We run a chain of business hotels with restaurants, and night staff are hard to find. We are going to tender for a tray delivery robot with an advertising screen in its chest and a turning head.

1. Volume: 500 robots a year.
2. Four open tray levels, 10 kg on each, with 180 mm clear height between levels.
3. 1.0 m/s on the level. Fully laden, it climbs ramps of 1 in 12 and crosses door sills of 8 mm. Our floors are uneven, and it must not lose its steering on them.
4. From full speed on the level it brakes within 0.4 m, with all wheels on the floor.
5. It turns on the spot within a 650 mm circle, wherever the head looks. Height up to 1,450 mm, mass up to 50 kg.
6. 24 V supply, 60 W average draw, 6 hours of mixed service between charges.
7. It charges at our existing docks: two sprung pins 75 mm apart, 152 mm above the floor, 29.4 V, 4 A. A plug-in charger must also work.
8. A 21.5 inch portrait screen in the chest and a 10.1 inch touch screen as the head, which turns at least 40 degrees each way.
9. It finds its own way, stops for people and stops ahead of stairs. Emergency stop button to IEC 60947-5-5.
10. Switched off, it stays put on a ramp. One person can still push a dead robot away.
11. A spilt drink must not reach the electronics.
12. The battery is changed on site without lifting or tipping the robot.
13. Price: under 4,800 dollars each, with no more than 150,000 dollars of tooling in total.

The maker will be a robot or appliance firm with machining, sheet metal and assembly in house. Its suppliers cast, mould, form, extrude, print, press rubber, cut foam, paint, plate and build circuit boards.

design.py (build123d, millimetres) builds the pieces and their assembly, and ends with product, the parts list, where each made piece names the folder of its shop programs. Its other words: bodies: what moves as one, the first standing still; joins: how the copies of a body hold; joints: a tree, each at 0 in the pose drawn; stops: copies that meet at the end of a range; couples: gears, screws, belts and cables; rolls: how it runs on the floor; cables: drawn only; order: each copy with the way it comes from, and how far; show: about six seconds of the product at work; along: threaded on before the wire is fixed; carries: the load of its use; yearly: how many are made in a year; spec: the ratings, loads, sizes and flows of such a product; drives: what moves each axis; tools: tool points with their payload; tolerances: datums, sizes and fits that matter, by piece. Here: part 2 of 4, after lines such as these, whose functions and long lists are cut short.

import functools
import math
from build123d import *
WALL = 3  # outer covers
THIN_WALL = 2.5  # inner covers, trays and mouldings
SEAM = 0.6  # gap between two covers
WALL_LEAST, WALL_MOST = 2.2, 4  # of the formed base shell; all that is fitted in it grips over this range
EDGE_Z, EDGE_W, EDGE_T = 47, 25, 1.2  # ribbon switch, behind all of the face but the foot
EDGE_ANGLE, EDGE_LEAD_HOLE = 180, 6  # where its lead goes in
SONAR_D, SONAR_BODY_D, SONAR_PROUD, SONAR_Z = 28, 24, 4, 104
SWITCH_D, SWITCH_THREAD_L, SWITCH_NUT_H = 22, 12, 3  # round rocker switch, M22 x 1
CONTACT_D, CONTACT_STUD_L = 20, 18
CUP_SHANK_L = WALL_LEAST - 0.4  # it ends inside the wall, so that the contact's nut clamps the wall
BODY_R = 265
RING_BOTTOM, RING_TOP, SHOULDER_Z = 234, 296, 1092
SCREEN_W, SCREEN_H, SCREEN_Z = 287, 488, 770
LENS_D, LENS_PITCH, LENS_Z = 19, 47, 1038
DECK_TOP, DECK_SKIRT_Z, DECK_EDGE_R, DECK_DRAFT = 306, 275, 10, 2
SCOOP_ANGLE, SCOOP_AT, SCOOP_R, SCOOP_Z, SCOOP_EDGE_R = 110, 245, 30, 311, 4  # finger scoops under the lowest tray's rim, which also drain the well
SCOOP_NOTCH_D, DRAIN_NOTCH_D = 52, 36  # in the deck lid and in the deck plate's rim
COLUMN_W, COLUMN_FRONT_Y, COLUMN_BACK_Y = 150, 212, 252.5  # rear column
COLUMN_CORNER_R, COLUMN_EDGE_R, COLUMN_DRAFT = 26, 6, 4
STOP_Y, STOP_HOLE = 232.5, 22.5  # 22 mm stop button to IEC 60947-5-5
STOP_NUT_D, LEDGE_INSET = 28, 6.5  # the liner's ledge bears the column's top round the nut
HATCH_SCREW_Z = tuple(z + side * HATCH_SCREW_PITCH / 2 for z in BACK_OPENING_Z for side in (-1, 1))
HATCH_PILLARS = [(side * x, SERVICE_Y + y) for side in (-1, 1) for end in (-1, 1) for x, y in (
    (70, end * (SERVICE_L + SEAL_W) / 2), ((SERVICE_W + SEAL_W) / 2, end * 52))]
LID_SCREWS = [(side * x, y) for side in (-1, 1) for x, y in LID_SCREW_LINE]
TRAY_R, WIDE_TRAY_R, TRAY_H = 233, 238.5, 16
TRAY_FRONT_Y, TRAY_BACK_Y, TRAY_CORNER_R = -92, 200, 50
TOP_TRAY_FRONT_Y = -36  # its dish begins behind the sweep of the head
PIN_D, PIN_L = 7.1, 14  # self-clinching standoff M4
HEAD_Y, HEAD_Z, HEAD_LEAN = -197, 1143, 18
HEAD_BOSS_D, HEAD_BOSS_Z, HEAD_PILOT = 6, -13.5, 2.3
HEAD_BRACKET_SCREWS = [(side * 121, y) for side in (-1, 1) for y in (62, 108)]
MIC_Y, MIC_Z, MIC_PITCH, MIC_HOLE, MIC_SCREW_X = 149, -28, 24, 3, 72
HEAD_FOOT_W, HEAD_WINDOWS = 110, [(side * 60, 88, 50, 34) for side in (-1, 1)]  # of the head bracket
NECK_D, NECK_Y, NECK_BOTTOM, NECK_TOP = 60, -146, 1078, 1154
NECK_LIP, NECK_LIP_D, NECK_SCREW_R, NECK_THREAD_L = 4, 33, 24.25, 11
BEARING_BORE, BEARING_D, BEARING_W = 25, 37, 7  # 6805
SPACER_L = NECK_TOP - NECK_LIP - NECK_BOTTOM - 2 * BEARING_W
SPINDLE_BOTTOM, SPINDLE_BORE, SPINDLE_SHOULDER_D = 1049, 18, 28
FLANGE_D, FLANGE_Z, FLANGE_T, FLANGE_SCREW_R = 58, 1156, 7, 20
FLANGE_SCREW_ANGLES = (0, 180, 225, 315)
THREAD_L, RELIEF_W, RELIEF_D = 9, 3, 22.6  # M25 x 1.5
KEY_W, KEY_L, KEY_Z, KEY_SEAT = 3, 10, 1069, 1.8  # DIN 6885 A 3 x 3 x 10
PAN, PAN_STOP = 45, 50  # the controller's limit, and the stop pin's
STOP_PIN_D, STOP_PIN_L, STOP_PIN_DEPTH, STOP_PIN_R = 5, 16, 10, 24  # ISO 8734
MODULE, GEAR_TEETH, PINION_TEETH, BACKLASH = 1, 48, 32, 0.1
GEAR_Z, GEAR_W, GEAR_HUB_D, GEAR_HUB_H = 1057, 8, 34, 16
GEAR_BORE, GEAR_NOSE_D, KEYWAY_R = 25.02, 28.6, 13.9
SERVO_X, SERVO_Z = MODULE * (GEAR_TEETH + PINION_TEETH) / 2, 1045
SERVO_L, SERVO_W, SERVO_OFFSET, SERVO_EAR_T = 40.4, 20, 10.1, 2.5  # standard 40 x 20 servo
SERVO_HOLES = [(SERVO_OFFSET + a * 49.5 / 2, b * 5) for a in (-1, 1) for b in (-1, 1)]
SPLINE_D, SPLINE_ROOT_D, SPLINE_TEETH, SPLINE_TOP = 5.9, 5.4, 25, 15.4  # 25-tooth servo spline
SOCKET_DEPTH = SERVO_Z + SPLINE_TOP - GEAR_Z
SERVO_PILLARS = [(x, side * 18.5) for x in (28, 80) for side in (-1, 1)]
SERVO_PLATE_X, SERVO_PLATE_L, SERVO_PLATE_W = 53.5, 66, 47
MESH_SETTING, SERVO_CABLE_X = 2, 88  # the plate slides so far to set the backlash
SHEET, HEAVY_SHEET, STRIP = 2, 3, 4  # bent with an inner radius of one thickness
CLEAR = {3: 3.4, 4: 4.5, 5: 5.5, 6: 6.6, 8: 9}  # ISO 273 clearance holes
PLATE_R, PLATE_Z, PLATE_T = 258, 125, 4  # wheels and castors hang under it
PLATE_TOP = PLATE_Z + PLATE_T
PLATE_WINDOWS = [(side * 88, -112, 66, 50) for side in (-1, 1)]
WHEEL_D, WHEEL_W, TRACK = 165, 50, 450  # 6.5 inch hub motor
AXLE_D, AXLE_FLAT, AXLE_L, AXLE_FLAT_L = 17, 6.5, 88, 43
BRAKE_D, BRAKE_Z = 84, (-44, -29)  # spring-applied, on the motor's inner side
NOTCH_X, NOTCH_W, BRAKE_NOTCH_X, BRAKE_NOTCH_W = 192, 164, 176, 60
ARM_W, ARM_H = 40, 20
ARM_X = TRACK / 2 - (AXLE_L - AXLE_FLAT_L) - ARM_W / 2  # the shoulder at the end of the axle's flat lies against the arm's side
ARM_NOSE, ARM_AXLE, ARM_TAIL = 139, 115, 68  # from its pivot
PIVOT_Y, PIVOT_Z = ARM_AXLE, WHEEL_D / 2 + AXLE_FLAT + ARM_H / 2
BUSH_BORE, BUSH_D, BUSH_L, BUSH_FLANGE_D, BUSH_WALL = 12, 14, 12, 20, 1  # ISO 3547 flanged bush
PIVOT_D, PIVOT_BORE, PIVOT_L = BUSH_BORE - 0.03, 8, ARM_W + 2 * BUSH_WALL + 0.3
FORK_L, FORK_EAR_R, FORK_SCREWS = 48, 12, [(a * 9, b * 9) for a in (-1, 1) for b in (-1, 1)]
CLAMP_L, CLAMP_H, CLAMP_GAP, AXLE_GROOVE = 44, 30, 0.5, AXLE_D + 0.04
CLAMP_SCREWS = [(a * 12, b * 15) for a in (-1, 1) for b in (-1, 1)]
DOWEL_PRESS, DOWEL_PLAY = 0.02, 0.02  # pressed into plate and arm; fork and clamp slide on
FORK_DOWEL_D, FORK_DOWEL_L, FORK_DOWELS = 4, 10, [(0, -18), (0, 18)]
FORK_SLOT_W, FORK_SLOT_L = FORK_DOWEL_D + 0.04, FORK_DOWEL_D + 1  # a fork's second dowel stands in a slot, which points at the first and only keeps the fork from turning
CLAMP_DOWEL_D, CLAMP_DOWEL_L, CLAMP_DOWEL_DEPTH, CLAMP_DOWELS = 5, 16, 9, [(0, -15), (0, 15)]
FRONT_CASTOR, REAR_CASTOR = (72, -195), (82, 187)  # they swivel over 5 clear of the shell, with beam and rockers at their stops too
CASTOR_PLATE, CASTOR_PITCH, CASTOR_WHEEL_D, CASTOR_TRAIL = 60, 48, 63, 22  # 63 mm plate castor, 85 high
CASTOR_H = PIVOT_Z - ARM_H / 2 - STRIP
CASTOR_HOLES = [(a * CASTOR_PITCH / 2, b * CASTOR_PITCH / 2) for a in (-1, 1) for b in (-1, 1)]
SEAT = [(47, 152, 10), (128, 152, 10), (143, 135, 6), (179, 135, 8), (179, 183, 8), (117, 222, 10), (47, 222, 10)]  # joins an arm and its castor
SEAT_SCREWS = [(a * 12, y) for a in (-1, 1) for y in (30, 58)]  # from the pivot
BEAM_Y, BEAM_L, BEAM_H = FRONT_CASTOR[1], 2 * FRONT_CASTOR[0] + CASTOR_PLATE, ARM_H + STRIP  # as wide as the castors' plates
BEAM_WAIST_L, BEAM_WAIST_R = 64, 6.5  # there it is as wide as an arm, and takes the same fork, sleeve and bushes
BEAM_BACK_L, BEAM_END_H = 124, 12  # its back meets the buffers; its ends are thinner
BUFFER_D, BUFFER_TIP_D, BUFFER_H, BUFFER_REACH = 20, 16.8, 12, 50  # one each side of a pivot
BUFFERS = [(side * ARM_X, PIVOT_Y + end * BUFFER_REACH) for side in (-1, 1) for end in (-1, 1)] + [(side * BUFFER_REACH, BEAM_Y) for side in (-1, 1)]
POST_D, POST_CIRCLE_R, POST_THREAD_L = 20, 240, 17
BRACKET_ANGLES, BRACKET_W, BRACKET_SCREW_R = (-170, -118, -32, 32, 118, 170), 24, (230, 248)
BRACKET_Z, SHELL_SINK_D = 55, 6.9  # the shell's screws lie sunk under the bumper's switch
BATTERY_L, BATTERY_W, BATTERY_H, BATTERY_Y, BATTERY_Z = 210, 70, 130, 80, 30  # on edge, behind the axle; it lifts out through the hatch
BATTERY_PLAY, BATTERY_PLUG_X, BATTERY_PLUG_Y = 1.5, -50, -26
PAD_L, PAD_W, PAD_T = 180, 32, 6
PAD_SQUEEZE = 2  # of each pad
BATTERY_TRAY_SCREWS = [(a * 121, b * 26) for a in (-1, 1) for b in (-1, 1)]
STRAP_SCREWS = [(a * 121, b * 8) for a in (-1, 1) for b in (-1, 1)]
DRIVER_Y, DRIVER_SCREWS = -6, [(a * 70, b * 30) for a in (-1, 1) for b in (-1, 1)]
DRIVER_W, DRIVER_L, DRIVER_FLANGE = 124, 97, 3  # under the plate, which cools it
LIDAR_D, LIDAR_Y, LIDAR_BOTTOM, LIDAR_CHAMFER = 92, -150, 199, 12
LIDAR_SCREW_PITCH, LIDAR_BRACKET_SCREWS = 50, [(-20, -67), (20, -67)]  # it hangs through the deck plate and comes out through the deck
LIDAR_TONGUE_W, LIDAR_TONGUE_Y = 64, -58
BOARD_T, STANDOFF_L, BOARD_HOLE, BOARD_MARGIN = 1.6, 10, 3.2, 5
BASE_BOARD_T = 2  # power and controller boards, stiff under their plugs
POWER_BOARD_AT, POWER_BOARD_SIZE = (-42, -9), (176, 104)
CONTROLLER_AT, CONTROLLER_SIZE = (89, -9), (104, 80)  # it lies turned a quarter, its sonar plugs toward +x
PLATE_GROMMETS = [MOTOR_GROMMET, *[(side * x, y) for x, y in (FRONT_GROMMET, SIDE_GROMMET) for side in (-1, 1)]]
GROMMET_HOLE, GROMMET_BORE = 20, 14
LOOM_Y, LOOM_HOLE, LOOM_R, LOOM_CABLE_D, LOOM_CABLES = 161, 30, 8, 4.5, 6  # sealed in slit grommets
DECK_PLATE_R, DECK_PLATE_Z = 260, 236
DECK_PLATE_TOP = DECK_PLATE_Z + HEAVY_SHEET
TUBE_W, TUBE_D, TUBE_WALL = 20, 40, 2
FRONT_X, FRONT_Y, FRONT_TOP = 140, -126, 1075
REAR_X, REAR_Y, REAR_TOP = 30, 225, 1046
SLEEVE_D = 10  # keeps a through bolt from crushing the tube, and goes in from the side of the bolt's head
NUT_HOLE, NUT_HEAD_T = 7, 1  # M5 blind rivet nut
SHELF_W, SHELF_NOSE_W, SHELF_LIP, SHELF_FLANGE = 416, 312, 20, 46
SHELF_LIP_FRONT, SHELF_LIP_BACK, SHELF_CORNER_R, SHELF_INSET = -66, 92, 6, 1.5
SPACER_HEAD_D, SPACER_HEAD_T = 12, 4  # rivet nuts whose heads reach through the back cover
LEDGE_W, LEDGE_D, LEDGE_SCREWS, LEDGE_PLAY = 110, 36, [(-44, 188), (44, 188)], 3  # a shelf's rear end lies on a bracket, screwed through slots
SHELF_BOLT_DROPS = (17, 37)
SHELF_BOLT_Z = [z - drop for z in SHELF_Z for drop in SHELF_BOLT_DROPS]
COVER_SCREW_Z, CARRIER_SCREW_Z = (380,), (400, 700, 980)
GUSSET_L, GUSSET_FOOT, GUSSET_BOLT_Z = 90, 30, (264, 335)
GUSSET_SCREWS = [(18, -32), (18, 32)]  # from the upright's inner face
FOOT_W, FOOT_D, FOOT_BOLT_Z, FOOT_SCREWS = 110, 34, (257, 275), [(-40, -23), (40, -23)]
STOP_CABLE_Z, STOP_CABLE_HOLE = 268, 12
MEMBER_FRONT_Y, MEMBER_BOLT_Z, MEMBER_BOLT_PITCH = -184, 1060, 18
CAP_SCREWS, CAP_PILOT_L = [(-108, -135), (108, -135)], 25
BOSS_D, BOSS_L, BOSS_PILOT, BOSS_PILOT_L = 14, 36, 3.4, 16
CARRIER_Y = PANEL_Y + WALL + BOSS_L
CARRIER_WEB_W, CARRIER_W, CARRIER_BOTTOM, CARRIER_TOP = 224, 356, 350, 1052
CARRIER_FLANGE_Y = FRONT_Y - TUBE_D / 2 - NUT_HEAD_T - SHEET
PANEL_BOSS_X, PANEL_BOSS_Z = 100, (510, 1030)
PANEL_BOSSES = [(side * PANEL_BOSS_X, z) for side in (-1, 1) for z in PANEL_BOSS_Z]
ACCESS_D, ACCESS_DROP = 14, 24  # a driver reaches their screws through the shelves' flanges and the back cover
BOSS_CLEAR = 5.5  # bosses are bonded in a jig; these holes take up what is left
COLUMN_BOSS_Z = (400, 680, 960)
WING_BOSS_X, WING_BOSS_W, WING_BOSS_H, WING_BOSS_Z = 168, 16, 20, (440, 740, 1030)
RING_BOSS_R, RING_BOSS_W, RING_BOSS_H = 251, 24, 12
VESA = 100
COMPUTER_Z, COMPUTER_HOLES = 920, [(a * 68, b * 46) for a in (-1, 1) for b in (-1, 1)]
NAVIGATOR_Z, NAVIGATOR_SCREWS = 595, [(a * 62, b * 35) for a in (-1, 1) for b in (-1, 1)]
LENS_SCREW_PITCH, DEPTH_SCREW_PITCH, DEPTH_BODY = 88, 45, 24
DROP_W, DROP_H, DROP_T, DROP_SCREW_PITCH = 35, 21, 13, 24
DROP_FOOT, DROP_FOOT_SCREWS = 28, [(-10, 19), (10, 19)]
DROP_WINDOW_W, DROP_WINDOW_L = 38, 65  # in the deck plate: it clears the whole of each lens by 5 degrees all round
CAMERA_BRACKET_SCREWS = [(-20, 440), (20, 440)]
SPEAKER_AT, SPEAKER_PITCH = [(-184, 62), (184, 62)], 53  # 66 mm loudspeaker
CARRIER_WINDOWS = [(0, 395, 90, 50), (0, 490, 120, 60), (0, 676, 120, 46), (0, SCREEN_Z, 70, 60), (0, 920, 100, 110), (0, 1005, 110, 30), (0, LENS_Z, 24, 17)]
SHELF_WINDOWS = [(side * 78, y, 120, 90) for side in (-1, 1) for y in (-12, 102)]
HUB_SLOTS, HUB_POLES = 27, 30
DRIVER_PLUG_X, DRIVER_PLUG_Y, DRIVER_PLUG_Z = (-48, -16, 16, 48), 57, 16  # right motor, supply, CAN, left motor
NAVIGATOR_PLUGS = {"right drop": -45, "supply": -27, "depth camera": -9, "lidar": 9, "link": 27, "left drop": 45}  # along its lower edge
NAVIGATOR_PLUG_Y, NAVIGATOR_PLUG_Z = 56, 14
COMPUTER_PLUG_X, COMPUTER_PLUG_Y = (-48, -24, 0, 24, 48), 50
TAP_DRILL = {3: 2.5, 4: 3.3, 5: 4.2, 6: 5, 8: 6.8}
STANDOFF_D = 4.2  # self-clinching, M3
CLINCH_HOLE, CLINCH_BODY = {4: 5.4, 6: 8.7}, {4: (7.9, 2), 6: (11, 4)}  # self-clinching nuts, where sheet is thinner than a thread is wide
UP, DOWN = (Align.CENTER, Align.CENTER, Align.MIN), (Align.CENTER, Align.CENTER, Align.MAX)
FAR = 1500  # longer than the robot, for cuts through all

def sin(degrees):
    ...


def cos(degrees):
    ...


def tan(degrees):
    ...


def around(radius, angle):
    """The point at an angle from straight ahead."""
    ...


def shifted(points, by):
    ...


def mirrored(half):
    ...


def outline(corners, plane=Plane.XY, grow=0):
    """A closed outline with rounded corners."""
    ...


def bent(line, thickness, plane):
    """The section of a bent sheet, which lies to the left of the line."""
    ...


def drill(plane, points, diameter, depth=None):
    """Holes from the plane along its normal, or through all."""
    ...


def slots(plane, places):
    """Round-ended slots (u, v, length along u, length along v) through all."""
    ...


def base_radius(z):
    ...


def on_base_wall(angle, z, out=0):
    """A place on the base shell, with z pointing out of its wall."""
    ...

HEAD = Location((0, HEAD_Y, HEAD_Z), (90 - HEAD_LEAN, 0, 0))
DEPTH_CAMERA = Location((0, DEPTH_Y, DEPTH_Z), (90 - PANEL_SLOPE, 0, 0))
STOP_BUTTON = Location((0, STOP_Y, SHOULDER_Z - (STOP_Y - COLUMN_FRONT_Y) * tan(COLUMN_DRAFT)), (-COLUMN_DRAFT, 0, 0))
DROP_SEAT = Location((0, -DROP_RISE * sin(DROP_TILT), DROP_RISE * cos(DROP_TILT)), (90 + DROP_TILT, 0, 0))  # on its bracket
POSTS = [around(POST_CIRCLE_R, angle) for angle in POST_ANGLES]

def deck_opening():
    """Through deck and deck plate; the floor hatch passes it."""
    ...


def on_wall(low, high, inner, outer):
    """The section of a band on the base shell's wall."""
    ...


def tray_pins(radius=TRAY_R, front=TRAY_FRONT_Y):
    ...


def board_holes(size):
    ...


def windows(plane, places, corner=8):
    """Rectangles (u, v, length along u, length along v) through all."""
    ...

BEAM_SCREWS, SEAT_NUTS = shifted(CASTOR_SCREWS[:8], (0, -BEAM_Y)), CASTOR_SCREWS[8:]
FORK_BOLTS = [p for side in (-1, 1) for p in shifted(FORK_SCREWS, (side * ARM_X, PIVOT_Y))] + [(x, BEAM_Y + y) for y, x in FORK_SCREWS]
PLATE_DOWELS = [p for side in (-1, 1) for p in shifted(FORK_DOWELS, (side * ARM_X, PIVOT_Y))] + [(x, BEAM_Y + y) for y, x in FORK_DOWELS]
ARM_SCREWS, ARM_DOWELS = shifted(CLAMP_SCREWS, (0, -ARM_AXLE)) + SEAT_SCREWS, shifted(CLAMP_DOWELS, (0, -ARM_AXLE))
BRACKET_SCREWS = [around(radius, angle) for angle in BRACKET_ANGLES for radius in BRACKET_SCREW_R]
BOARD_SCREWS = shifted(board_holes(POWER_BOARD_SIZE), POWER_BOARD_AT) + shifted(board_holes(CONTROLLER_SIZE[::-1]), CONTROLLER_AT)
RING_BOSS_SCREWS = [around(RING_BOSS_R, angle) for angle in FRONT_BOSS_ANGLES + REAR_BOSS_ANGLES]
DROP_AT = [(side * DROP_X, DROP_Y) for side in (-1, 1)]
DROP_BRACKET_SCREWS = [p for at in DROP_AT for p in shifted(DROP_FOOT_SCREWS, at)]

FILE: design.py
DROP_HOLES = [(side * DROP_SCREW_PITCH / 2, 0) for side in (-1, 1)]
LENS_SCREWS = [(side * LENS_SCREW_PITCH / 2, LENS_Z) for side in (-1, 1)]
NAVIGATOR_POINTS = shifted(NAVIGATOR_SCREWS, (0, NAVIGATOR_Z))
LOOM_HOLES = [around(LOOM_R, (k + 0.5) * 360 / LOOM_CABLES) for k in range(LOOM_CABLES)]
GUSSET_X = FRONT_X - TUBE_W / 2
FOOT_Y = REAR_Y - TUBE_W / 2
FRAME_SCREWS = [(side * (GUSSET_X - x), FRONT_Y + y) for side in (-1, 1) for x, y in GUSSET_SCREWS] + shifted(FOOT_SCREWS, (0, FOOT_Y))
SPEAKER_HOLES = [(a * SPEAKER_PITCH / 2, b * SPEAKER_PITCH / 2) for a in (-1, 1) for b in (-1, 1)]
SPEAKER_SCREWS = [p for at in SPEAKER_AT for p in shifted(SPEAKER_HOLES, at)]
LIDAR_HOLES = [(a * LIDAR_SCREW_PITCH / 2, b * LIDAR_SCREW_PITCH / 2) for a in (-1, 1) for b in (-1, 1)]
VESA_HOLES = [(a * VESA / 2, SCREEN_Z + b * VESA / 2) for a in (-1, 1) for b in (-1, 1)]
NECK_SCREWS = [around(NECK_SCREW_R, angle) for angle in range(45, 360, 90)]
FLANGE_SCREWS = [(FLANGE_SCREW_R * cos(angle), FLANGE_SCREW_R * sin(angle)) for angle in FLANGE_SCREW_ANGLES]
MEMBER_BOLT_Y = (FRONT_Y - MEMBER_BOLT_PITCH / 2, FRONT_Y + MEMBER_BOLT_PITCH / 2)


def make_base_plate():
    notch = mirrored([(NOTCH_W / 2, PLATE_R + 1), (NOTCH_W / 2, NOTCH_X, 10), (BRAKE_NOTCH_W / 2, NOTCH_X, 5), (BRAKE_NOTCH_W / 2, BRAKE_NOTCH_X, 8)])
    with BuildPart() as plate:
        Cylinder(PLATE_R, PLATE_T, align=UP)
        for angle in (-90, 90):  # for wheel and brake
            extrude(outline(notch, Plane.XY.rotated((0, 0, angle))), amount=FAR, both=True, mode=Mode.SUBTRACT)
        windows(Plane.XY, [(0, BATTERY_Y, BATTERY_L + BATTERY_PLAY, BATTERY_W + BATTERY_PLAY)], 3)
        windows(Plane.XY, PLATE_WINDOWS, 15)
        drill(Plane.XY, POSTS, CLEAR[8])
        drill(Plane.XY, PLATE_GROMMETS, GROMMET_HOLE)
        drill(Plane.XY, FORK_BOLTS + BUFFERS, CLEAR[6])
        drill(Plane.XY, PLATE_DOWELS, FORK_DOWEL_D - DOWEL_PRESS)
        drill(Plane.XY, BRACKET_SCREWS, CLEAR[4])
        drill(Plane.XY, BOARD_SCREWS, STANDOFF_D)
        drill(Plane.XY, shifted(BATTERY_TRAY_SCREWS + STRAP_SCREWS, (0, BATTERY_Y)) + shifted(DRIVER_SCREWS, (0, DRIVER_Y)) + HATCH_PILLARS, 4)
    return plate.part


def make_swing_arm():
    """About its pivot; the axle's flat and the castor seat lie against its underside."""
    with BuildPart() as arm:
        with Locations((0, (ARM_TAIL - ARM_NOSE) / 2)):
            Box(ARM_W, ARM_NOSE + ARM_TAIL, ARM_H)
        with Locations(*[Plane((side * ARM_W / 2, 0, 0), z_dir=(side, 0, 0)) for side in (-1, 1)]):
            CounterSinkHole(BUSH_D / 2, BUSH_D / 2 + BUSH_WALL, ARM_W / 2, 90)
        drill(Plane.XY, ARM_SCREWS, 6)
        drill(Plane.XY, ARM_DOWELS, CLAMP_DOWEL_D - DOWEL_PRESS)
    return arm.part


def make_castor_seat():
    """Turned over for the other side."""
    with BuildPart() as seat:
        extrude(outline(SEAT), amount=STRIP / 2, both=True)
        drill(Plane.XY, shifted(SEAT_SCREWS, (ARM_X, PIVOT_Y)), CLEAR[6])
        drill(Plane.XY, shifted(CASTOR_HOLES, REAR_CASTOR), CLINCH_HOLE[6])
    return seat.part


def make_castor_beam():
    """About its pivot; the front castors' plates lie against its underside."""
    with BuildPart() as beam:
        with BuildSketch(Plane.XY.offset(ARM_H / 2 - BEAM_H)):
            Rectangle(BEAM_L, CASTOR_PLATE)
            with GridLocations(0, ARM_W + CASTOR_PLATE, 1, 2):
                RectangleRounded(BEAM_WAIST_L, CASTOR_PLATE, BEAM_WAIST_R, mode=Mode.SUBTRACT)
        extrude(amount=BEAM_H)
        with BuildSketch(Plane.XY.offset(ARM_H / 2)):
            Rectangle(BEAM_L, CASTOR_PLATE)
            Rectangle(BEAM_BACK_L, CASTOR_PLATE, mode=Mode.SUBTRACT)
        extrude(amount=BEAM_END_H - BEAM_H, mode=Mode.SUBTRACT)
        with Locations(*[Plane((0, side * ARM_W / 2, 0), z_dir=(0, side, 0)) for side in (-1, 1)]):
            CounterSinkHole(BUSH_D / 2, BUSH_D / 2 + BUSH_WALL, ARM_W / 2, 90)
        drill(Plane.XY, BEAM_SCREWS, 6)
    return beam.part

def make_pivot_fork():
    """A fitted shoulder screw lines the sleeve up with both ears, and its nut draws them against it."""
    half, high = PIVOT_L / 2 + STRIP, PLATE_Z - PIVOT_Z
    top = high + FORK_EAR_R
    with BuildPart() as fork:
        extrude(bent([(-half, top), (-half, 0), (half, 0), (half, top)], STRIP, Plane.XZ), amount=FORK_L / 2, both=True)
        extrude(outline(mirrored([(FORK_L / 2, -1), (FORK_L / 2, top, FORK_EAR_R)]), Plane.YZ), amount=FAR, both=True, mode=Mode.INTERSECT)
        drill(Plane.YZ, [(0, high)], PIVOT_BORE)
        drill(Plane.XY, FORK_SCREWS, CLEAR[6])
        drill(Plane.XY, FORK_DOWELS[:1], FORK_DOWEL_D + DOWEL_PLAY)
        slots(Plane.XY, [(*FORK_DOWELS[1], FORK_SLOT_W, FORK_SLOT_L)])
    return fork.part


def make_axle_clamp():
    """About the axle. It stands off the arm, so that its screws press the axle's flat against it; its groove holds the axle square."""
    with BuildPart() as clamp:
        with Locations((0, 0, AXLE_FLAT - CLAMP_GAP)):
            Box(ARM_W, CLAMP_L, CLAMP_H, align=DOWN)
        slots(Plane.YZ, [(0, AXLE_D / 2, AXLE_GROOVE, 2 * AXLE_D)])
        drill(Plane.XY, CLAMP_SCREWS, CLEAR[6])
        drill(Plane.XY, CLAMP_DOWELS, CLAMP_DOWEL_D + DOWEL_PLAY)
    return clamp.part


def turned(profile):
    """A solid turned about z from corners (radius, z)."""
    with BuildPart() as part:
        revolve(outline(profile, Plane.XZ), Axis.Z)
    return part.part


def tap_blind(z, way, thread, depth):
    """A tapped hole on the axis, drilled 4 deeper than its thread."""
    with Locations(Plane((0, 0, z), z_dir=(0, 0, way))):
        Cylinder(thread / 2, depth, align=UP, mode=Mode.SUBTRACT)
        Cylinder(TAP_DRILL[thread] / 2, depth + 4, align=UP, mode=Mode.SUBTRACT)


def make_pivot_sleeve():
    r, bore = PIVOT_D / 2, PIVOT_BORE / 2
    return turned([(bore, 0), (r - 0.4, 0), (r, 0.4), (r, PIVOT_L - 0.4), (r - 0.4, PIVOT_L), (bore, PIVOT_L)])


def make_slot_post():
    r, length = POST_D / 2, DECK_PLATE_Z - PLATE_TOP
    with BuildPart() as post:
        add(turned([(0, 0), (r - 0.5, 0), (r, 0.5), (r, length - 0.5), (r - 0.5, length), (0, length)]))
        tap_blind(0, 1, 8, POST_THREAD_L)
        tap_blind(length, -1, 8, POST_THREAD_L)
    return post.part


def hat(web, height, width):
    """The line of a hat section whose feet lie at v = 0."""
    return [(-width / 2, 0), (-web / 2, 0), (-web / 2, height), (web / 2, height), (web / 2, 0), (width / 2, 0)]


def make_battery_tray():
    drop = PLATE_Z - BATTERY_Z + PAD_T - PAD_SQUEEZE
    with BuildPart() as tray:
        extrude(bent(hat(BATTERY_L + BATTERY_PLAY, -drop, BATTERY_L + 48)[::-1], SHEET, Plane.XZ), amount=BATTERY_W / 2, both=True)
        drill(Plane.XY, BATTERY_TRAY_SCREWS, CLEAR[4])
        drill(Plane.XY, STRAP_SCREWS, CLEAR[4])  # room for their tips
    return tray.part


def make_battery_strap():
    rise = BATTERY_Z + BATTERY_H + PAD_T - PAD_SQUEEZE - PLATE_TOP
    with BuildPart() as strap:
        extrude(bent(hat(BATTERY_L + BATTERY_PLAY, rise, BATTERY_L + 48), SHEET, Plane.XZ), amount=PAD_W / 2, both=True)
        drill(Plane.XY, STRAP_SCREWS, CLEAR[4])
    return strap.part


def make_battery_pad():
    with BuildPart() as pad:
        with BuildSketch():
            RectangleRounded(PAD_L, PAD_W, 3)
        extrude(amount=PAD_T)
    return pad.part


def make_shell_bracket():
    wall = lambda z: (-base_radius(z) + WALL + 0.35, z - PLATE_TOP)  # its edges touch the round wall
    with BuildPart() as bracket:
        extrude(bent([(-BRACKET_SCREW_R[0] + 9, STRIP), wall(PLATE_TOP + STRIP), wall(BRACKET_Z - 8)], STRIP, Plane.YZ), amount=BRACKET_W / 2, both=True)
        drill(Plane.XY, [(0, -radius) for radius in BRACKET_SCREW_R], 4)
        with Locations(Pos(0, 0, -PLATE_TOP) * on_base_wall(0, BRACKET_Z, -WALL)):
            Cylinder(1.5, 3 * STRIP, mode=Mode.SUBTRACT)
    return bracket.part


def make_lidar_bracket():
    """Lies on the deck plate; its tongue is screwed down where the deck's opening shows it."""
    half, tongue = LIDAR_D / 2 + 6, LIDAR_TONGUE_W / 2
    with BuildPart() as bracket:
        extrude(outline(mirrored([(half, LIDAR_Y - half, 20), (half, LIDAR_Y + half, 15), (tongue, LIDAR_TONGUE_Y, 8)])), amount=SHEET, dir=(0, 0, 1))
        drill(Plane.XY, LIDAR_BRACKET_SCREWS, CLEAR[4])
        drill(Plane.XY, shifted(LIDAR_HOLES, (0, LIDAR_Y)), CLEAR[3])
        drill(Plane.XY, [(0, LIDAR_Y)], 24)
    return bracket.part


def make_drop_bracket():
    top = (DROP_SEAT * Pos(0, DROP_H / 2, 0)).position
    with BuildPart() as bracket:
        extrude(bent([(top.Y, top.Z), (0, 0), (DROP_FOOT, 0)], SHEET, Plane.YZ), amount=DROP_W / 2, both=True)
        drill(Plane.XY, DROP_FOOT_SCREWS, CLEAR[3])
        drill(Plane(DROP_SEAT), DROP_HOLES, CLEAR[3], -2 * SHEET)
        drill(Plane(DROP_SEAT), [(0, 0)], 10, -2 * SHEET)
    return bracket.part


def make_contact_cup():
    """Insulates a dock contact and sets it 1 below its rim."""
    r, rim = SONAR_BODY_D / 2 - 0.15, CONTACT_D / 2 + 5
    return turned([(CLEAR[6] / 2, -CUP_SHANK_L), (r - 0.5, -CUP_SHANK_L), (r, 0.5 - CUP_SHANK_L), (r, 0), (rim, 0), (rim, 3), (rim - 1, 4),
                   (CONTACT_D / 2 + 0.2, 4), (CONTACT_D / 2 + 0.2, 0), (CLEAR[6] / 2, 0)])


def make_dock_contact():
    r = CONTACT_D / 2
    return turned([(0, -CONTACT_STUD_L), (2.3, -CONTACT_STUD_L), (3, -CONTACT_STUD_L + 0.7), (3, 0), (r, 0), (r, 2.5), (r - 0.5, 3), (0, 3)])


def bare_board(size):
    with BuildPart() as board:
        with BuildSketch():
            RectangleRounded(*size, 3)
        extrude(amount=BASE_BOARD_T)
        drill(Plane.XY, board_holes(size), BOARD_HOLE)
    return board.part


def make_power_board():
    return bare_board(POWER_BOARD_SIZE)


def make_controller_board():
    return bare_board(CONTROLLER_SIZE)


# Torso frame

def make_deck_plate():
    with BuildPart() as plate:
        Cylinder(DECK_PLATE_R, HEAVY_SHEET, align=UP)
        extrude(deck_opening(), amount=FAR, both=True, mode=Mode.SUBTRACT)
        block(LIDAR_TONGUE_W, 40, 0, HEAVY_SHEET, 8, (0, LIDAR_TONGUE_Y - 20))  # for the lidar's bracket
        drill(Plane.XY, [(0, LIDAR_Y)], LIDAR_D + 2)
        windows(Plane.XY, [(x, y - 8 - DROP_WINDOW_L / 2, DROP_WINDOW_W, DROP_WINDOW_L) for x, y in DROP_AT], 4)
        drill(Plane.XY, [around(DECK_PLATE_R - 2, side * SCOOP_ANGLE) for side in (-1, 1)], DRAIN_NOTCH_D)
        slots(Plane.XY, [(x, y + k * 8, 54 - 3 * k * k, 4) for x, y in SPEAKER_AT for k in range(-3, 4)])  # speaker grilles
        drill(Plane.XY, [(0, LOOM_Y)], LOOM_HOLE)
        drill(Plane.XY, POSTS, CLEAR[8])
        drill(Plane.XY, FRAME_SCREWS, CLINCH_HOLE[6])
        drill(Plane.XY, LID_SCREWS + LIDAR_BRACKET_SCREWS, CLINCH_HOLE[4])
        drill(Plane.XY, RING_BOSS_SCREWS + SPEAKER_SCREWS + DROP_BRACKET_SCREWS, 3)
    return plate.part


def tube(width, depth, top):
    with BuildPart() as upright:
        with BuildSketch(Plane.XY.offset(DECK_PLATE_TOP)):
            Rectangle(width, depth)
            Rectangle(width - 2 * TUBE_WALL, depth - 2 * TUBE_WALL, mode=Mode.SUBTRACT)
        extrude(amount=top - DECK_PLATE_TOP)
    return upright.part


REAR_NUT_Z = sorted((*SHELF_BOLT_Z, *COVER_SCREW_Z, *HATCH_SCREW_Z))
UPRIGHT_CROSS_HOLES = [(0, z) for z in GUSSET_BOLT_Z] + [(y - FRONT_Y, MEMBER_BOLT_Z) for y in MEMBER_BOLT_Y]


def make_left_upright(hand=1):
    """The large holes for the sleeves look outward."""
    with BuildPart() as upright:
        add(tube(TUBE_W, TUBE_D, FRONT_TOP))
        drill(Plane.XZ, [(0, z) for z in CARRIER_SCREW_Z], NUT_HOLE, TUBE_D)
        drill(Plane.XZ, [(0, z) for z in REAR_NUT_Z], NUT_HOLE, -TUBE_D)
        drill(Plane.YZ, UPRIGHT_CROSS_HOLES, CLEAR[6])
        drill(Plane.YZ, UPRIGHT_CROSS_HOLES, SLEEVE_D + 0.2, hand * TUBE_W)
    return upright.part


def make_right_upright():
    return make_left_upright(-1)


def make_rear_upright():
    with BuildPart() as upright:
        add(tube(TUBE_D, TUBE_W, REAR_TOP))
        drill(Plane.XZ, [(0, z) for z in SHELF_BOLT_Z], NUT_HOLE, TUBE_W)
        drill(Plane.XZ, [(0, z) for z in FOOT_BOLT_Z], CLEAR[6])
        drill(Plane.XZ, [(0, z) for z in FOOT_BOLT_Z], SLEEVE_D + 0.2, -TUBE_W)
    return upright.part


def make_gusset():
    top = GUSSET_BOLT_Z[1] + 13 - DECK_PLATE_TOP
    with BuildPart() as gusset:
        extrude(bent([(0, top), (0, 0), (GUSSET_FOOT, 0)], HEAVY_SHEET, Plane.XZ), amount=GUSSET_L / 2, both=True)
        side = mirrored([(GUSSET_L / 2, -1), (GUSSET_L / 2, 18, 6), (TUBE_D / 2 - 1, 46, 10), (TUBE_D / 2 - 1, top, 5)])
        extrude(outline(side, Plane.YZ), amount=FAR, both=True, mode=Mode.INTERSECT)
        drill(Plane.YZ, [(0, z - DECK_PLATE_TOP) for z in GUSSET_BOLT_Z], CLEAR[6])
        drill(Plane.XY, GUSSET_SCREWS, CLEAR[6])
    return gusset.part


def make_rear_foot():
    with BuildPart() as foot:
        extrude(bent([(-FOOT_D, 0), (0, 0), (0, FOOT_BOLT_Z[1] + 10 - DECK_PLATE_TOP)], HEAVY_SHEET, Plane.YZ), amount=FOOT_W / 2, both=True)
        drill(Plane.XZ, [(side * REAR_X, z - DECK_PLATE_TOP) for side in (-1, 1) for z in FOOT_BOLT_Z], CLEAR[6])
        drill(Plane.XY, FOOT_SCREWS, CLEAR[6])
        drill(Plane.XZ, [(0, STOP_CABLE_Z - DECK_PLATE_TOP)], STOP_CABLE_HOLE)
    return foot.part


def make_display_carrier():
    line = [(x, CARRIER_FLANGE_Y + y) for x, y in hat(CARRIER_WEB_W, CARRIER_Y - CARRIER_FLANGE_Y, CARRIER_W)]
    pair = lambda x, heights: [(side * x, z) for side in (-1, 1) for z in heights]
    with BuildPart() as carrier:
        extrude(bent(line, SHEET, Plane.XY.offset(CARRIER_BOTTOM)), amount=CARRIER_TOP - CARRIER_BOTTOM, dir=(0, 0, 1))
        windows(Plane.XZ, CARRIER_WINDOWS)
        drill(Plane.XZ, pair(FRONT_X, CARRIER_SCREW_Z), CLEAR[5])
        drill(Plane.XZ, VESA_HOLES, CLEAR[4])
        drill(Plane.XZ, PANEL_BOSSES + pair(WING_BOSS_X, WING_BOSS_Z), BOSS_CLEAR)
        drill(Plane.XZ, CAMERA_BRACKET_SCREWS + LENS_SCREWS + NAVIGATOR_POINTS, CLINCH_HOLE[4])
        drill(Plane.XZ, shifted(COMPUTER_HOLES, (0, COMPUTER_Z)), STANDOFF_D)
    return carrier.part


def make_camera_bracket():
    seat = lambda y: ((point := (DEPTH_CAMERA * Pos(0, y, -DEPTH_BODY)).position).Y, point.Z)
    knee, top = seat(26), CAMERA_BRACKET_SCREWS[0][1] + 10
    line = [seat(-16), (knee[0], knee[1]), (CARRIER_Y - SHEET, knee[1]), (CARRIER_Y - SHEET, top)]
    with BuildPart() as bracket:
        extrude(bent(line[::-1], SHEET, Plane.YZ), amount=32, both=True)
        drill(Plane.XZ.offset(-CARRIER_Y), CAMERA_BRACKET_SCREWS, CLEAR[4], 2 * SHEET)
        drill(Plane(DEPTH_CAMERA), [(-DEPTH_SCREW_PITCH / 2, 0), (DEPTH_SCREW_PITCH / 2, 0)], CLEAR[3])
        drill(Plane(DEPTH_CAMERA), [(0, 0)], 14)
    return bracket.part


def make_shoulder_member():
    under, half = NECK_BOTTOM - HEAVY_SHEET, GUSSET_X
    back, tab_front = FRONT_Y + TUBE_D / 2 - 1, FRONT_Y - TUBE_D / 2 + 1
    plan = mirrored([(half + 1, back), (half + 1, tab_front), (half - 10, tab_front), (half - 24, MEMBER_FRONT_Y + 10), (half - 24, MEMBER_FRONT_Y + 2 * HEAVY_SHEET)])
    with BuildPart() as member:
        extrude(bent([(half, MEMBER_BOLT_Z - 11), (half, NECK_BOTTOM), (-half, NECK_BOTTOM), (-half, MEMBER_BOLT_Z - 11)], HEAVY_SHEET, Plane.XZ), amount=FAR, both=True)
        extrude(outline(plan), amount=FAR, both=True, mode=Mode.INTERSECT)
        extrude(bent([(MEMBER_FRONT_Y + 10, NECK_BOTTOM), (MEMBER_FRONT_Y, NECK_BOTTOM), (MEMBER_FRONT_Y, under - 16)], HEAVY_SHEET, Plane.YZ), amount=half - 24, both=True)
        drill(Plane.YZ, [(y, MEMBER_BOLT_Z) for y in MEMBER_BOLT_Y], CLEAR[6])
        drill(Plane.XY, [(0, NECK_Y)], NECK_LIP_D)
        drill(Plane.XY, shifted(NECK_SCREWS, (0, NECK_Y)) + CAP_SCREWS, CLEAR[4])
        drill(Plane.XY, shifted(SERVO_PILLARS, (0, NECK_Y)), 3)
    return member.part


def make_servo_plate():
    with BuildPart() as plate:
        with BuildSketch():
            with Locations((SERVO_PLATE_X, 0)):
                RectangleRounded(SERVO_PLATE_L, SERVO_PLATE_W, 5)
        extrude(amount=HEAVY_SHEET)
        windows(Plane.XY, [(SERVO_X + SERVO_OFFSET, 0, SERVO_L + 0.8, SERVO_W + 0.8)], 0.6)
        drill(Plane.XY, shifted(SERVO_HOLES, (SERVO_X, 0)), 3)
        slots(Plane.XY, [(x, y, CLEAR[3] + MESH_SETTING, CLEAR[3]) for x, y in SERVO_PILLARS])
    return plate.part


SHELF_FRONT_Y = FRONT_Y + TUBE_D / 2 + SPACER_HEAD_T
LINER_Y = FOOT_Y - NUT_HEAD_T - SHEET


def make_shelf(radius=TRAY_R, fronts=(TRAY_FRONT_Y, TOP_TRAY_FRONT_Y)):
    """A pan that reaches under its tray's rim, with a flange for the front uprights and a stiffening lip on each side."""
    half, nose, back = SHELF_W / 2, SHELF_NOSE_W / 2, TRAY_BACK_Y - SHELF_INSET
    flat = half - 2 * HEAVY_SHEET
    plan = mirrored([(nose, SHELF_FRONT_Y - 1), (nose, SHELF_FRONT_Y + 9), (flat, SHELF_LIP_FRONT - 10, 8), (flat, back + 1)])
    with BuildPart() as shelf:
        extrude(bent([(back, 0), (SHELF_FRONT_Y, 0), (SHELF_FRONT_Y, -SHELF_FLANGE)], HEAVY_SHEET, Plane.YZ), amount=FAR, both=True)
        extrude(outline(plan), amount=FAR, both=True, mode=Mode.INTERSECT)
        Cylinder(radius - SHELF_INSET, FAR, mode=Mode.INTERSECT)
        extrude(bent([(half, -SHELF_LIP), (half, 0), (-half, 0), (-half, -SHELF_LIP)], HEAVY_SHEET, Plane.XZ.offset(-SHELF_LIP_FRONT)), amount=SHELF_LIP_BACK - SHELF_LIP_FRONT, dir=(0, 1, 0))
        fillet([e for e in shelf.edges() if abs(e.length - HEAVY_SHEET) < 0.01 and e.center().Z < 1 - SHELF_LIP], SHELF_CORNER_R)  # within reach of hands
        windows(Plane.XY, SHELF_WINDOWS, 15)
        drill(Plane.XY, sorted({pin for front in fronts for pin in tray_pins(radius, front)}), PIN_D)
        slots(Plane.XY, [(x, y, CLEAR[4], CLEAR[4] + LEDGE_PLAY) for x, y in LEDGE_SCREWS])
        drill(Plane.XZ, [(side * FRONT_X, -drop) for side in (-1, 1) for drop in SHELF_BOLT_DROPS], CLEAR[5], FAR)
        drill(Plane.XZ, [(side * PANEL_BOSS_X, -ACCESS_DROP) for side in (-1, 1)], ACCESS_D, FAR)
    return shelf.part


def make_wide_shelf():
    return make_shelf(WIDE_TRAY_R, [TRAY_FRONT_Y])


def make_shelf_bracket():
    """On the rear column; z = 0 is the top of its shelf."""
    with BuildPart() as bracket:
        extrude(bent([(LINER_Y, -SHELF_FLANGE), (LINER_Y, -HEAVY_SHEET), (LINER_Y - LEDGE_D, -HEAVY_SHEET)], HEAVY_SHEET, Plane.YZ), amount=LEDGE_W / 2, both=True)
        fillet([e for e in bracket.edges() if abs(e.length - HEAVY_SHEET) < 0.01], SHELF_CORNER_R)
        drill(Plane.XY, LEDGE_SCREWS, CLINCH_HOLE[4])
        drill(Plane.XZ, [(side * REAR_X, -drop) for side in (-1, 1) for drop in SHELF_BOLT_DROPS], CLEAR[5])
    return bracket.part


def make_column_liner():
    """Closes the column. Its ledge takes a blow on the stop button; the slots let the cover settle on it."""
    back, bottom = COLUMN_BACK_Y - LEDGE_INSET, DECK_TOP + SEAM
    top = lambda y: SHOULDER_Z - THIN_WALL - 0.05 - (y - LINER_Y) * tan(COLUMN_DRAFT)
    half, ledge, neck = COLUMN_W / 2 - THIN_WALL - SEAM, COLUMN_W / 2 - LEDGE_INSET - 2, top(LINER_Y) - 3 * SHEET
    with BuildPart() as liner:
        extrude(bent([(back + 1, top(back + 1)), (LINER_Y, top(LINER_Y)), (LINER_Y, bottom)], SHEET, Plane.YZ), amount=half, both=True)
        extrude(outline(mirrored([(half, bottom, 2), (half, neck, 2), (ledge, neck), (ledge, SHOULDER_Z)]), Plane.XZ), amount=FAR, both=True, mode=Mode.INTERSECT)
        with BuildSketch(Plane(STOP_BUTTON).offset(-THIN_WALL)) as waste:
            with Locations((0, -10)):
                Rectangle(COLUMN_W, COLUMN_W, align=(Align.CENTER, Align.MIN))
            add(outline(mirrored([(ledge, -20), (ledge, back - STOP_Y, COLUMN_CORNER_R - COLUMN_EDGE_R)])), mode=Mode.SUBTRACT)
            with Locations((0, STOP_NUT_D)):
                RectangleRounded(STOP_NUT_D + 3, 3 * STOP_NUT_D + 2, 12)
        extrude(waste.sketch, amount=2 * SHEET, both=True, mode=Mode.SUBTRACT)
        drill(Plane.XZ, [(side * REAR_X, z) for side in (-1, 1) for z in SHELF_BOLT_Z], CLEAR[5])
        slots(Plane.XZ, [(0, z, CLEAR[4], CLEAR[4] + 2) for z in COLUMN_BOSS_Z])
    return liner.part


def make_cover_boss():
    """Bonded to a flat cover; a tapping screw goes into the end at z = 0."""
    r = BOSS_D / 2
    return turned([(0, BOSS_PILOT_L), (BOSS_PILOT / 2, BOSS_PILOT_L), (BOSS_PILOT / 2, 0), (r - 0.5, 0), (r, 0.5), (r, BOSS_L), (0, BOSS_L)])


def wing_boss_outline():
    with BuildSketch() as sketch:
        Circle(BODY_R - WALL)
        with Locations((WING_BOSS_X, CARRIER_FLANGE_Y)):
            Rectangle(WING_BOSS_W, BODY_R, align=(Align.CENTER, Align.MAX), mode=Mode.INTERSECT)
    return sketch.sketch


def make_wing_boss():
    """Bonded inside a wing of the front shell."""
    with BuildPart() as boss:
        extrude(wing_boss_outline(), amount=WING_BOSS_H / 2, both=True)
        drill(Plane.XZ.offset(-CARRIER_FLANGE_Y), [(WING_BOSS_X, 0)], BOSS_PILOT, BOSS_PILOT_L)
    return boss.part


def ring_boss_outline():
    with BuildSketch() as sketch:
        Circle(BODY_R - WALL)
        with Locations((0, -RING_BOSS_R + 9)):
            Rectangle(RING_BOSS_W, BODY_R, align=(Align.CENTER, Align.MAX), mode=Mode.INTERSECT)
    return sketch.sketch


def make_ring_boss():
    """Bonded inside the white ring and screwed down on the deck plate."""
    with BuildPart() as boss:
        extrude(ring_boss_outline(), amount=RING_BOSS_H)
        drill(Plane.XY, [(0, -RING_BOSS_R)], CLEAR[3])
    return boss.part



def make_neck():
    r, seat, length = NECK_D / 2, BEARING_D / 2, NECK_TOP - NECK_BOTTOM
    with BuildPart() as neck:
        add(turned([(seat + 0.5, 0), (r - 0.5, 0), (r, 0.5), (r, length - 0.5), (r - 0.5, length), (NECK_LIP_D / 2, length),
                    (NECK_LIP_D / 2, length - NECK_LIP), (seat, length - NECK_LIP), (seat, 0.5)]))
        drill(Plane.XY, NECK_SCREWS, 4, NECK_THREAD_L)
        drill(Plane.XY, NECK_SCREWS, TAP_DRILL[4], NECK_THREAD_L + 3)
        drill(Plane.XY.offset(length), [(0, STOP_PIN_R)], STOP_PIN_D - 0.03, -STOP_PIN_DEPTH - 1.2)
    return neck.part


def spacer(outside, inside):
    a, b = inside / 2, outside / 2
    return turned([(a, 0), (b - 0.3, 0), (b, 0.3), (b, SPACER_L - 0.3), (b - 0.3, SPACER_L), (a, SPACER_L)])


def make_outer_spacer():
    return spacer(BEARING_D - 0.2, NECK_LIP_D)


def make_inner_spacer():
    return spacer(SPINDLE_SHOULDER_D + 0.6, BEARING_BORE + 0.2)


def stop_slot():
    with BuildSketch(Plane.XY.offset(FLANGE_Z)) as slot:
        SlotArc(CenterArc((0, 0), STOP_PIN_R, 90 - PAN_STOP, 2 * PAN_STOP, mode=Mode.PRIVATE), STOP_PIN_D + 0.4)
    return slot.sketch

def make_spindle():
    bore, seat, shoulder, flange, top = SPINDLE_BORE / 2, BEARING_BORE / 2, SPINDLE_SHOULDER_D / 2, FLANGE_D / 2, FLANGE_Z + FLANGE_T
    relief = SPINDLE_BOTTOM + THREAD_L
    with BuildPart() as spindle:
        add(turned([(bore, SPINDLE_BOTTOM), (seat - 1.2, SPINDLE_BOTTOM), (seat, SPINDLE_BOTTOM + 1.2), (seat, relief), (RELIEF_D / 2, relief), (RELIEF_D / 2, relief + RELIEF_W),
                    (seat, relief + RELIEF_W), (seat, NECK_TOP - NECK_LIP), (shoulder, NECK_TOP - NECK_LIP), (shoulder, FLANGE_Z), (flange, FLANGE_Z),
                    (flange, top - 0.5), (flange - 0.5, top), (bore, top)]))
        extrude(stop_slot(), amount=FLANGE_T, mode=Mode.SUBTRACT)
        with Locations(*[Plane((x, y, FLANGE_Z), z_dir=(0, 0, -1)) for x, y in FLANGE_SCREWS]):
            CounterSinkHole(CLEAR[4] / 2, 4.5, FLANGE_T, 90)
        with BuildSketch(Plane.XZ.offset(-seat)):  # keyseat
            with Locations((0, KEY_Z)):
                SlotOverall(KEY_L, KEY_W, rotation=90)
        extrude(amount=KEY_SEAT, mode=Mode.SUBTRACT)
    return spindle.part


def gear_outline(teeth):
    """Involute teeth of 20 degrees, with a tooth on +x."""
    pitch = MODULE * teeth / 2
    base, tip, root = pitch * cos(20), pitch + MODULE, pitch - 1.25 * MODULE
    involute = lambda r: math.degrees(math.tan(a := math.acos(min(base / r, 1))) - a)
    half = lambda r: math.degrees((math.pi * MODULE / 2 - BACKLASH) / 2 / pitch) + involute(pitch) - involute(r)
    at = lambda r, angle: (r * cos(angle), r * sin(angle))
    with BuildSketch() as gear:
        with BuildLine():
            for middle in (k * 360 / teeth for k in range(teeth)):
                for side in (-1, 1):
                    ThreePointArc(*[at(r, middle + side * half(r)) for r in (root, pitch, tip)])
                Line(at(tip, middle - half(tip)), at(tip, middle + half(tip)))
                Line(at(root, middle + half(root)), at(root, middle + 360 / teeth - half(root)))
        make_face()
    return gear.sketch


def make_pan_gear():
    top = NECK_BOTTOM - GEAR_Z
    with BuildPart() as gear:
        extrude(gear_outline(GEAR_TEETH), amount=GEAR_W, dir=(0, 0, 1))
        Cylinder(GEAR_HUB_D / 2, GEAR_HUB_H, align=UP)
        Cylinder(GEAR_NOSE_D / 2, top, align=UP)
        with Locations((0, 0, top)):
            CounterSinkHole(GEAR_BORE / 2, GEAR_BORE / 2 + 0.3, counter_sink_angle=90)
        Box(KEYWAY_R, KEY_W, top, align=(Align.MIN, Align.CENTER, Align.MIN), mode=Mode.SUBTRACT)
    return gear.part


def spline_points():
    return [around((SPLINE_D, SPLINE_ROOT_D + 0.02)[k % 2] / 2, k * 180 / SPLINE_TEETH) for k in range(2 * SPLINE_TEETH)]


def make_pinion():
    with BuildPart() as pinion:
        extrude(gear_outline(PINION_TEETH), amount=GEAR_W, dir=(0, 0, 1))
        extrude(outline(spline_points()), amount=SOCKET_DEPTH, dir=(0, 0, 1), mode=Mode.SUBTRACT)
        Cylinder(SPLINE_ROOT_D / 2, SOCKET_DEPTH + 1, align=UP, mode=Mode.SUBTRACT)
        Hole(CLEAR[3] / 2)
    return pinion.part


def make_head_bracket():
    """Clamps the display in the bezel, stands on the spindle's flange and carries the microphones."""
    flange = HEAD.inverse() * Pos(0, NECK_Y, FLANGE_Z + FLANGE_T)
    toe = (flange * Pos(0, FLANGE_SCREW_R, 0)).position
    heel, bends, foot, tab = toe.Y - (HEAD_BOSS_Z - toe.Z) * tan(HEAD_LEAN), HEAD_BOSS_Z - 3 * HEAVY_SHEET, HEAD_FOOT_W / 2, MIC_SCREW_X + 8
    front = mirrored([(foot, 0), (foot, heel + 14, 4), (104, 48, 6), (127, 54, 3), (127, 116, 3), (tab, 128, 6), (tab, MIC_Y + 1)])
    with BuildPart() as bracket:
        extrude(bent([(MIC_Y, MIC_Z - 8), (MIC_Y, HEAD_BOSS_Z), (heel, HEAD_BOSS_Z), (toe.Y, toe.Z)], HEAVY_SHEET, Plane.YZ), amount=FAR, both=True)
        with BuildPart(mode=Mode.INTERSECT):
            extrude(outline(front, Plane.XY.offset(bends)), amount=-bends, dir=(0, 0, 1))
            with Locations((0, 0, bends)):
                Box(2 * foot, MIC_Y, 100, align=DOWN)
            with Locations((0, MIC_Y, bends)):
                Box(2 * tab, 20, 100, align=DOWN)
        windows(Plane.XY, HEAD_WINDOWS)
        drill(Plane.XY, HEAD_BRACKET_SCREWS, 3.2)
        drill(Plane(flange), FLANGE_SCREWS, CLINCH_HOLE[4], HEAVY_SHEET + 1)
        drill(Plane(flange), [(0, 0)], SPINDLE_BORE, HEAVY_SHEET + 1)
        drill(Plane.XZ.offset(-MIC_Y), [(-MIC_SCREW_X, MIC_Z), (MIC_SCREW_X, MIC_Z)], 3, HEAVY_SHEET + 1)
    return bracket.part



def ring(outside, inside, low, high):
    with BuildPart() as part:
        with BuildSketch(Plane.XY.offset(low)):
            Circle(outside / 2)
            Circle(inside / 2, mode=Mode.SUBTRACT)
        extrude(amount=high - low)
    return part.part


def block(width, length, low, high, corner=1, at=(0, 0), mode=Mode.ADD):
    """Adds a rounded block to the piece in hand."""
    with BuildSketch(Plane.XY.offset(low)) as sketch:
        with Locations(at):
            RectangleRounded(width, length, corner)
    extrude(sketch.sketch, amount=high - low, mode=mode)


# 6.5 inch hub motor, 24 V 160 W: z is the axle, outward from the middle of the tyre

def make_hub_axle():
    r = AXLE_D / 2
    with BuildPart() as axle:
        add(turned([(0, -12), (4.5, -12), (4.5, -AXLE_L), (r - 0.7, -AXLE_L), (r, -AXLE_L + 0.7), (r, -15), (11, -15), (11, 13), (r, 13), (r, 22.5), (0, 22.5)]))
        with Locations((0, AXLE_FLAT, AXLE_FLAT_L - AXLE_L)):
            Box(AXLE_D, AXLE_D, AXLE_L, align=(Align.CENTER, Align.MIN, Align.MAX), mode=Mode.SUBTRACT)
    return axle.part


def make_hub_stator():
    with BuildPart() as stator:
        with BuildSketch(Plane.XY.offset(-12)):
            Circle(55.5)
            Circle(53, mode=Mode.SUBTRACT)
            with PolarLocations(54, HUB_SLOTS, 180 / HUB_SLOTS):
                Rectangle(5, 2.4, mode=Mode.SUBTRACT)
            with PolarLocations(45.5, HUB_SLOTS):
                Rectangle(17, 5)
            Circle(38)
            Circle(32, mode=Mode.SUBTRACT)
        extrude(amount=24)
        add(ring(65, 22, -2, 2))
        add(ring(30, 22, -9, 10))
    return stator.part


def make_hub_windings():
    with BuildPart() as windings:
        with BuildSketch(Plane.XY.offset(-16.5)):
            with PolarLocations(45.5, HUB_SLOTS):
                Rectangle(13, 8.8)
        extrude(amount=33)
        with BuildSketch(Plane.XY.offset(-12)):
            with PolarLocations(45.5, HUB_SLOTS):
                Rectangle(17, 5)
        extrude(amount=24, mode=Mode.SUBTRACT)
        add(ring(82, 72, -16, -13))  # the phase connections
    return windings.part


def make_hub_encoder():
    with BuildPart() as encoder:
        add(ring(60, 22, -11, -9))
        with Locations((0, 0, -11)):
            with PolarLocations(26, 3, 70, 60):  # Hall sensors
                Box(4, 4, 1.5, align=DOWN)
    return encoder.part


def make_hub_rim():
    return turned([(62, -22), (68, -22), (68, -19), (66, -19), (66, 19), (68, 19), (68, 22), (40, 23), (24, 27), (0, 27),
                   (0, 24), (15, 24), (15, 23), (17.5, 23), (17.5, 13), (21, 13), (23, 20), (62, 19)])


def make_hub_magnets():
    with BuildPart() as magnets:
        with BuildSketch(Plane.XY.offset(-13)):
            Circle(62)
            Circle(56, mode=Mode.SUBTRACT)
            with PolarLocations(57, HUB_POLES):
                Rectangle(4, 1.5, mode=Mode.SUBTRACT)
        extrude(amount=26)
    return magnets.part


def make_hub_cover():
    with BuildPart() as cover:
        add(turned([(9, -28), (22, -28), (30, -25), (68, -25), (68, -22), (62, -22), (62, -20), (59, -20), (59, -22), (23, -22), (21, -15), (17.5, -15), (17.5, -25), (15, -25), (15, -26), (9, -26)]))
        with Locations((0, 0, -25)):
            with PolarLocations(64, 6):  # heads of its screws
                Cylinder(3.5, 2, align=DOWN)
    return cover.part


def make_hub_tyre():
    r, half = WHEEL_D / 2, WHEEL_W / 2
    grooves = [point for z in (-9, 9) for point in ((r, z - 1.5), (r - 2, z - 1), (r - 2, z + 1), (r, z + 1.5))]
    return turned([(66, -19), (68, -19), (68, -22), (70, -half), (r, -half, 10), *grooves, (r, half, 10), (70, half), (68, 22), (68, 19), (66, 19)])


def make_hub_brake():
    (low, high), r = BRAKE_Z, BRAKE_D / 2
    return turned([(AXLE_D / 2, low), (r, low, 1), (r, high), (r - 4, high), (r - 4, high - 4), (AXLE_D / 2, high - 4)])


def make_hub_brake_disc():
    high, r = BRAKE_Z[1], BRAKE_D / 2 - 5
    return turned([(9, high - 3.8), (r, high - 3.8), (r, high - 1), (20, high - 1), (20, high + 1), (9, high + 1)])


def make_hub_inner_race():
    return ring(22.8, AXLE_D, 0, 10)


def make_hub_outer_race():
    return ring(35, 23, 0, 10)


# 63 mm swivel castor: the plate's top is z = 0 and the wheel trails at +y
CASTOR_AXLE = Location((0, CASTOR_TRAIL, CASTOR_WHEEL_D / 2 - CASTOR_H), (0, 90, 0))


def make_castor_plate():
    with BuildPart() as plate:
        block(CASTOR_PLATE, CASTOR_PLATE, -2, 0, 5)
        drill(Plane.XY, CASTOR_HOLES, 6.2)
        add(turned([(0, -2), (15, -2), (18.4, -5.6), (4, -5.6), (4, -12.2), (5.8, -12.2), (3.6, -14), (0, -14)]))  # upper race and king pin
    return plate.part


def make_castor_fork():
    with BuildPart() as fork:
        y, z = CASTOR_AXLE.position.Y, CASTOR_AXLE.position.Z
        extrude(bent([(14.5, -CASTOR_H), (14.5, -10), (-14.5, -10), (-14.5, -CASTOR_H)], 2, Plane.XZ), amount=CASTOR_WHEEL_D, both=True)
        extrude(outline([(-20, -10), (-20, -18, 4), (y - 4, z - 14, 8), (y + 13, z - 4, 8), (20, -18), (20, -10)], Plane.YZ), amount=FAR, both=True, mode=Mode.INTERSECT)
        add(turned([(4.1, -10), (20, -10), (18.4, -5.7), (4.1, -5.7)]))  # lower race
        drill(Plane.XY, [(0, 0)], 8.2)
        with Locations(CASTOR_AXLE):
            Cylinder(3, 36)
        for side in (-1, 1):  # bolt head and nut
            with BuildSketch(Plane(CASTOR_AXLE).offset(side * 14.5)):
                RegularPolygon(5, 6, major_radius=False)
            extrude(amount=side * 4)
    return fork.part


def make_castor_wheel():
    r = CASTOR_WHEEL_D / 2
    return turned([(3.1, -12.3), (7.4, -12.3), (7.4, -5), (r - 9, -5), (r - 8, -10), (r, -10, 3), (r, 10, 3), (r - 8, 10), (r - 9, 5), (7.4, 5), (7.4, 12.3), (3.1, 12.3)])


def make_pivot_bush():
    r, bore, low = BUSH_D / 2, BUSH_BORE / 2, BUSH_WALL - BUSH_L
    return turned([(bore, low), (r - 0.2, low), (r, low + 0.6), (r, 0), (BUSH_FLANGE_D / 2, 0), (BUSH_FLANGE_D / 2, BUSH_WALL), (bore, BUSH_WALL, 0.9)])


def make_buffer():
    return turned([(0, -BUFFER_H), (BUFFER_TIP_D / 2, -BUFFER_H, 1.2), (BUFFER_D / 2, 0), (9, 0), (9, -1.5), (0, -1.5)])


def make_buffer_stud():
    return turned([(0, -1.5), (9, -1.5), (9, 0), (3, 0), (3, 17.4), (2.4, 18), (0, 18)])


def make_battery():
    with BuildPart() as battery:
        block(BATTERY_L, BATTERY_W, 0, BATTERY_H, 5)
        fillet(battery.edges().group_by(Axis.Z)[-1], 3)
        block(44, 10, BATTERY_H, BATTERY_H + 4, at=(BATTERY_PLUG_X, BATTERY_PLUG_Y))  # its leads and the thermistor's come out here
    return battery.part


def make_motor_driver():
    with BuildPart() as driver:
        block(150, DRIVER_L, 0, DRIVER_FLANGE, 3)
        block(DRIVER_W, DRIVER_L, DRIVER_FLANGE, 31, 2)
        drill(Plane.XY, DRIVER_SCREWS, CLEAR[4])
        for x in DRIVER_PLUG_X:
            block(22, 10, DRIVER_PLUG_Z - 6, DRIVER_PLUG_Z + 6, at=(x, DRIVER_PLUG_Y - 5))
    return driver.part


def make_navigation_computer():
    with BuildPart() as computer:
        block(136, 90, 0, 2, 3)
        block(112, 100, 0, 28, 3)
        with Locations((0, 0, 28)):
            with GridLocations(9, 0, 12, 1):  # cooling fins
                Box(2.5, 94, 9, align=UP)
        drill(Plane.XY, NAVIGATOR_SCREWS, CLEAR[4])
        for x, side in (*[(x, 1) for x in NAVIGATOR_PLUGS.values()], (COMPUTER_PLUG_X[3], -1)):  # sockets; the upper one is Ethernet
            block(14, 8, NAVIGATOR_PLUG_Z - 5, NAVIGATOR_PLUG_Z + 5, at=(x, side * (NAVIGATOR_PLUG_Y - 4)))
    return computer.part


def make_lidar():
    """It hangs from its base, at z = 0."""
    r, low = LIDAR_D / 2, LIDAR_BOTTOM - DECK_PLATE_TOP
    with BuildPart() as lidar:
        add(turned([(0, low), (r - LIDAR_CHAMFER, low), (r, low + LIDAR_CHAMFER), (r, 0), (0, 0)]))
        drill(Plane.XY, LIDAR_HOLES, 3, -8)
    return lidar.part


def make_drop_sensor():
    with BuildPart() as sensor:
        block(DROP_W, DROP_H, 0, DROP_T, 4)
        drill(Plane.XY.offset(DROP_T), [(-7, 0), (7, 0)], 11, -0.6)  # lenses
        drill(Plane.XY, DROP_HOLES, 3, 6)
    return sensor.part


def make_safety_edge():
    """Its two ends meet beside its lead"""
    with BuildPart() as edge:
        revolve(outline(on_wall(EDGE_Z - EDGE_W / 2, EDGE_Z + EDGE_W / 2, 0, EDGE_T), Plane.XZ.rotated((0, 0, EDGE_ANGLE - 90 - 1))), Axis.Z, 359.5)
    return edge.part


def make_sonar():
    """The sloping bead of its rubber sleeve draws it against the wall, thick or thin."""
    r, body = SONAR_D / 2, SONAR_BODY_D / 2
    return turned([(0, -20), (4, -20), (4, -14), (body - 1, -14), (body, -12), (body, -8), (body + 0.8, -WALL_MOST - 0.2), (body, 0.2 - WALL_LEAST), (body, 0), (r, 0), (r, SONAR_PROUD, 1.2), (0, SONAR_PROUD)])


def make_main_switch():
    r = SWITCH_D / 2
    with BuildPart() as switch:
        add(turned([(0, -17), (r - 1, -17), (r - 1, -SWITCH_THREAD_L), (r, -SWITCH_THREAD_L), (r, 0), (13, 0), (13, 2.2, 1), (0, 2.2)]))
        with Locations(Location((0, 0, 2), (10, 0, 0))):
            Cylinder(9.5, 5)  # rocker
        with Locations(*[(0, y, -17) for y in (-3, 3)]):
            Box(6.3, 0.8, 8, align=DOWN)
    return switch.part


def make_charge_socket():
    with BuildPart() as socket:
        add(turned([(0, -11), (8, -11), (8, 0), (9.5, 0), (9.5, 1.5), (8, 1.5), (8, 6), (6.2, 6), (6.2, -3), (0, -3)]))
        with Locations((-3, 0, -6), (3, 0, -6)):
            Cylinder(1.2, 19)
    return socket.part


def hex_nut(across, bore, height):
    with BuildPart() as nut:
        with BuildSketch():
            RegularPolygon(across / 2, 6, major_radius=False)
            Circle(bore / 2, mode=Mode.SUBTRACT)
        extrude(amount=height)
    return nut.part
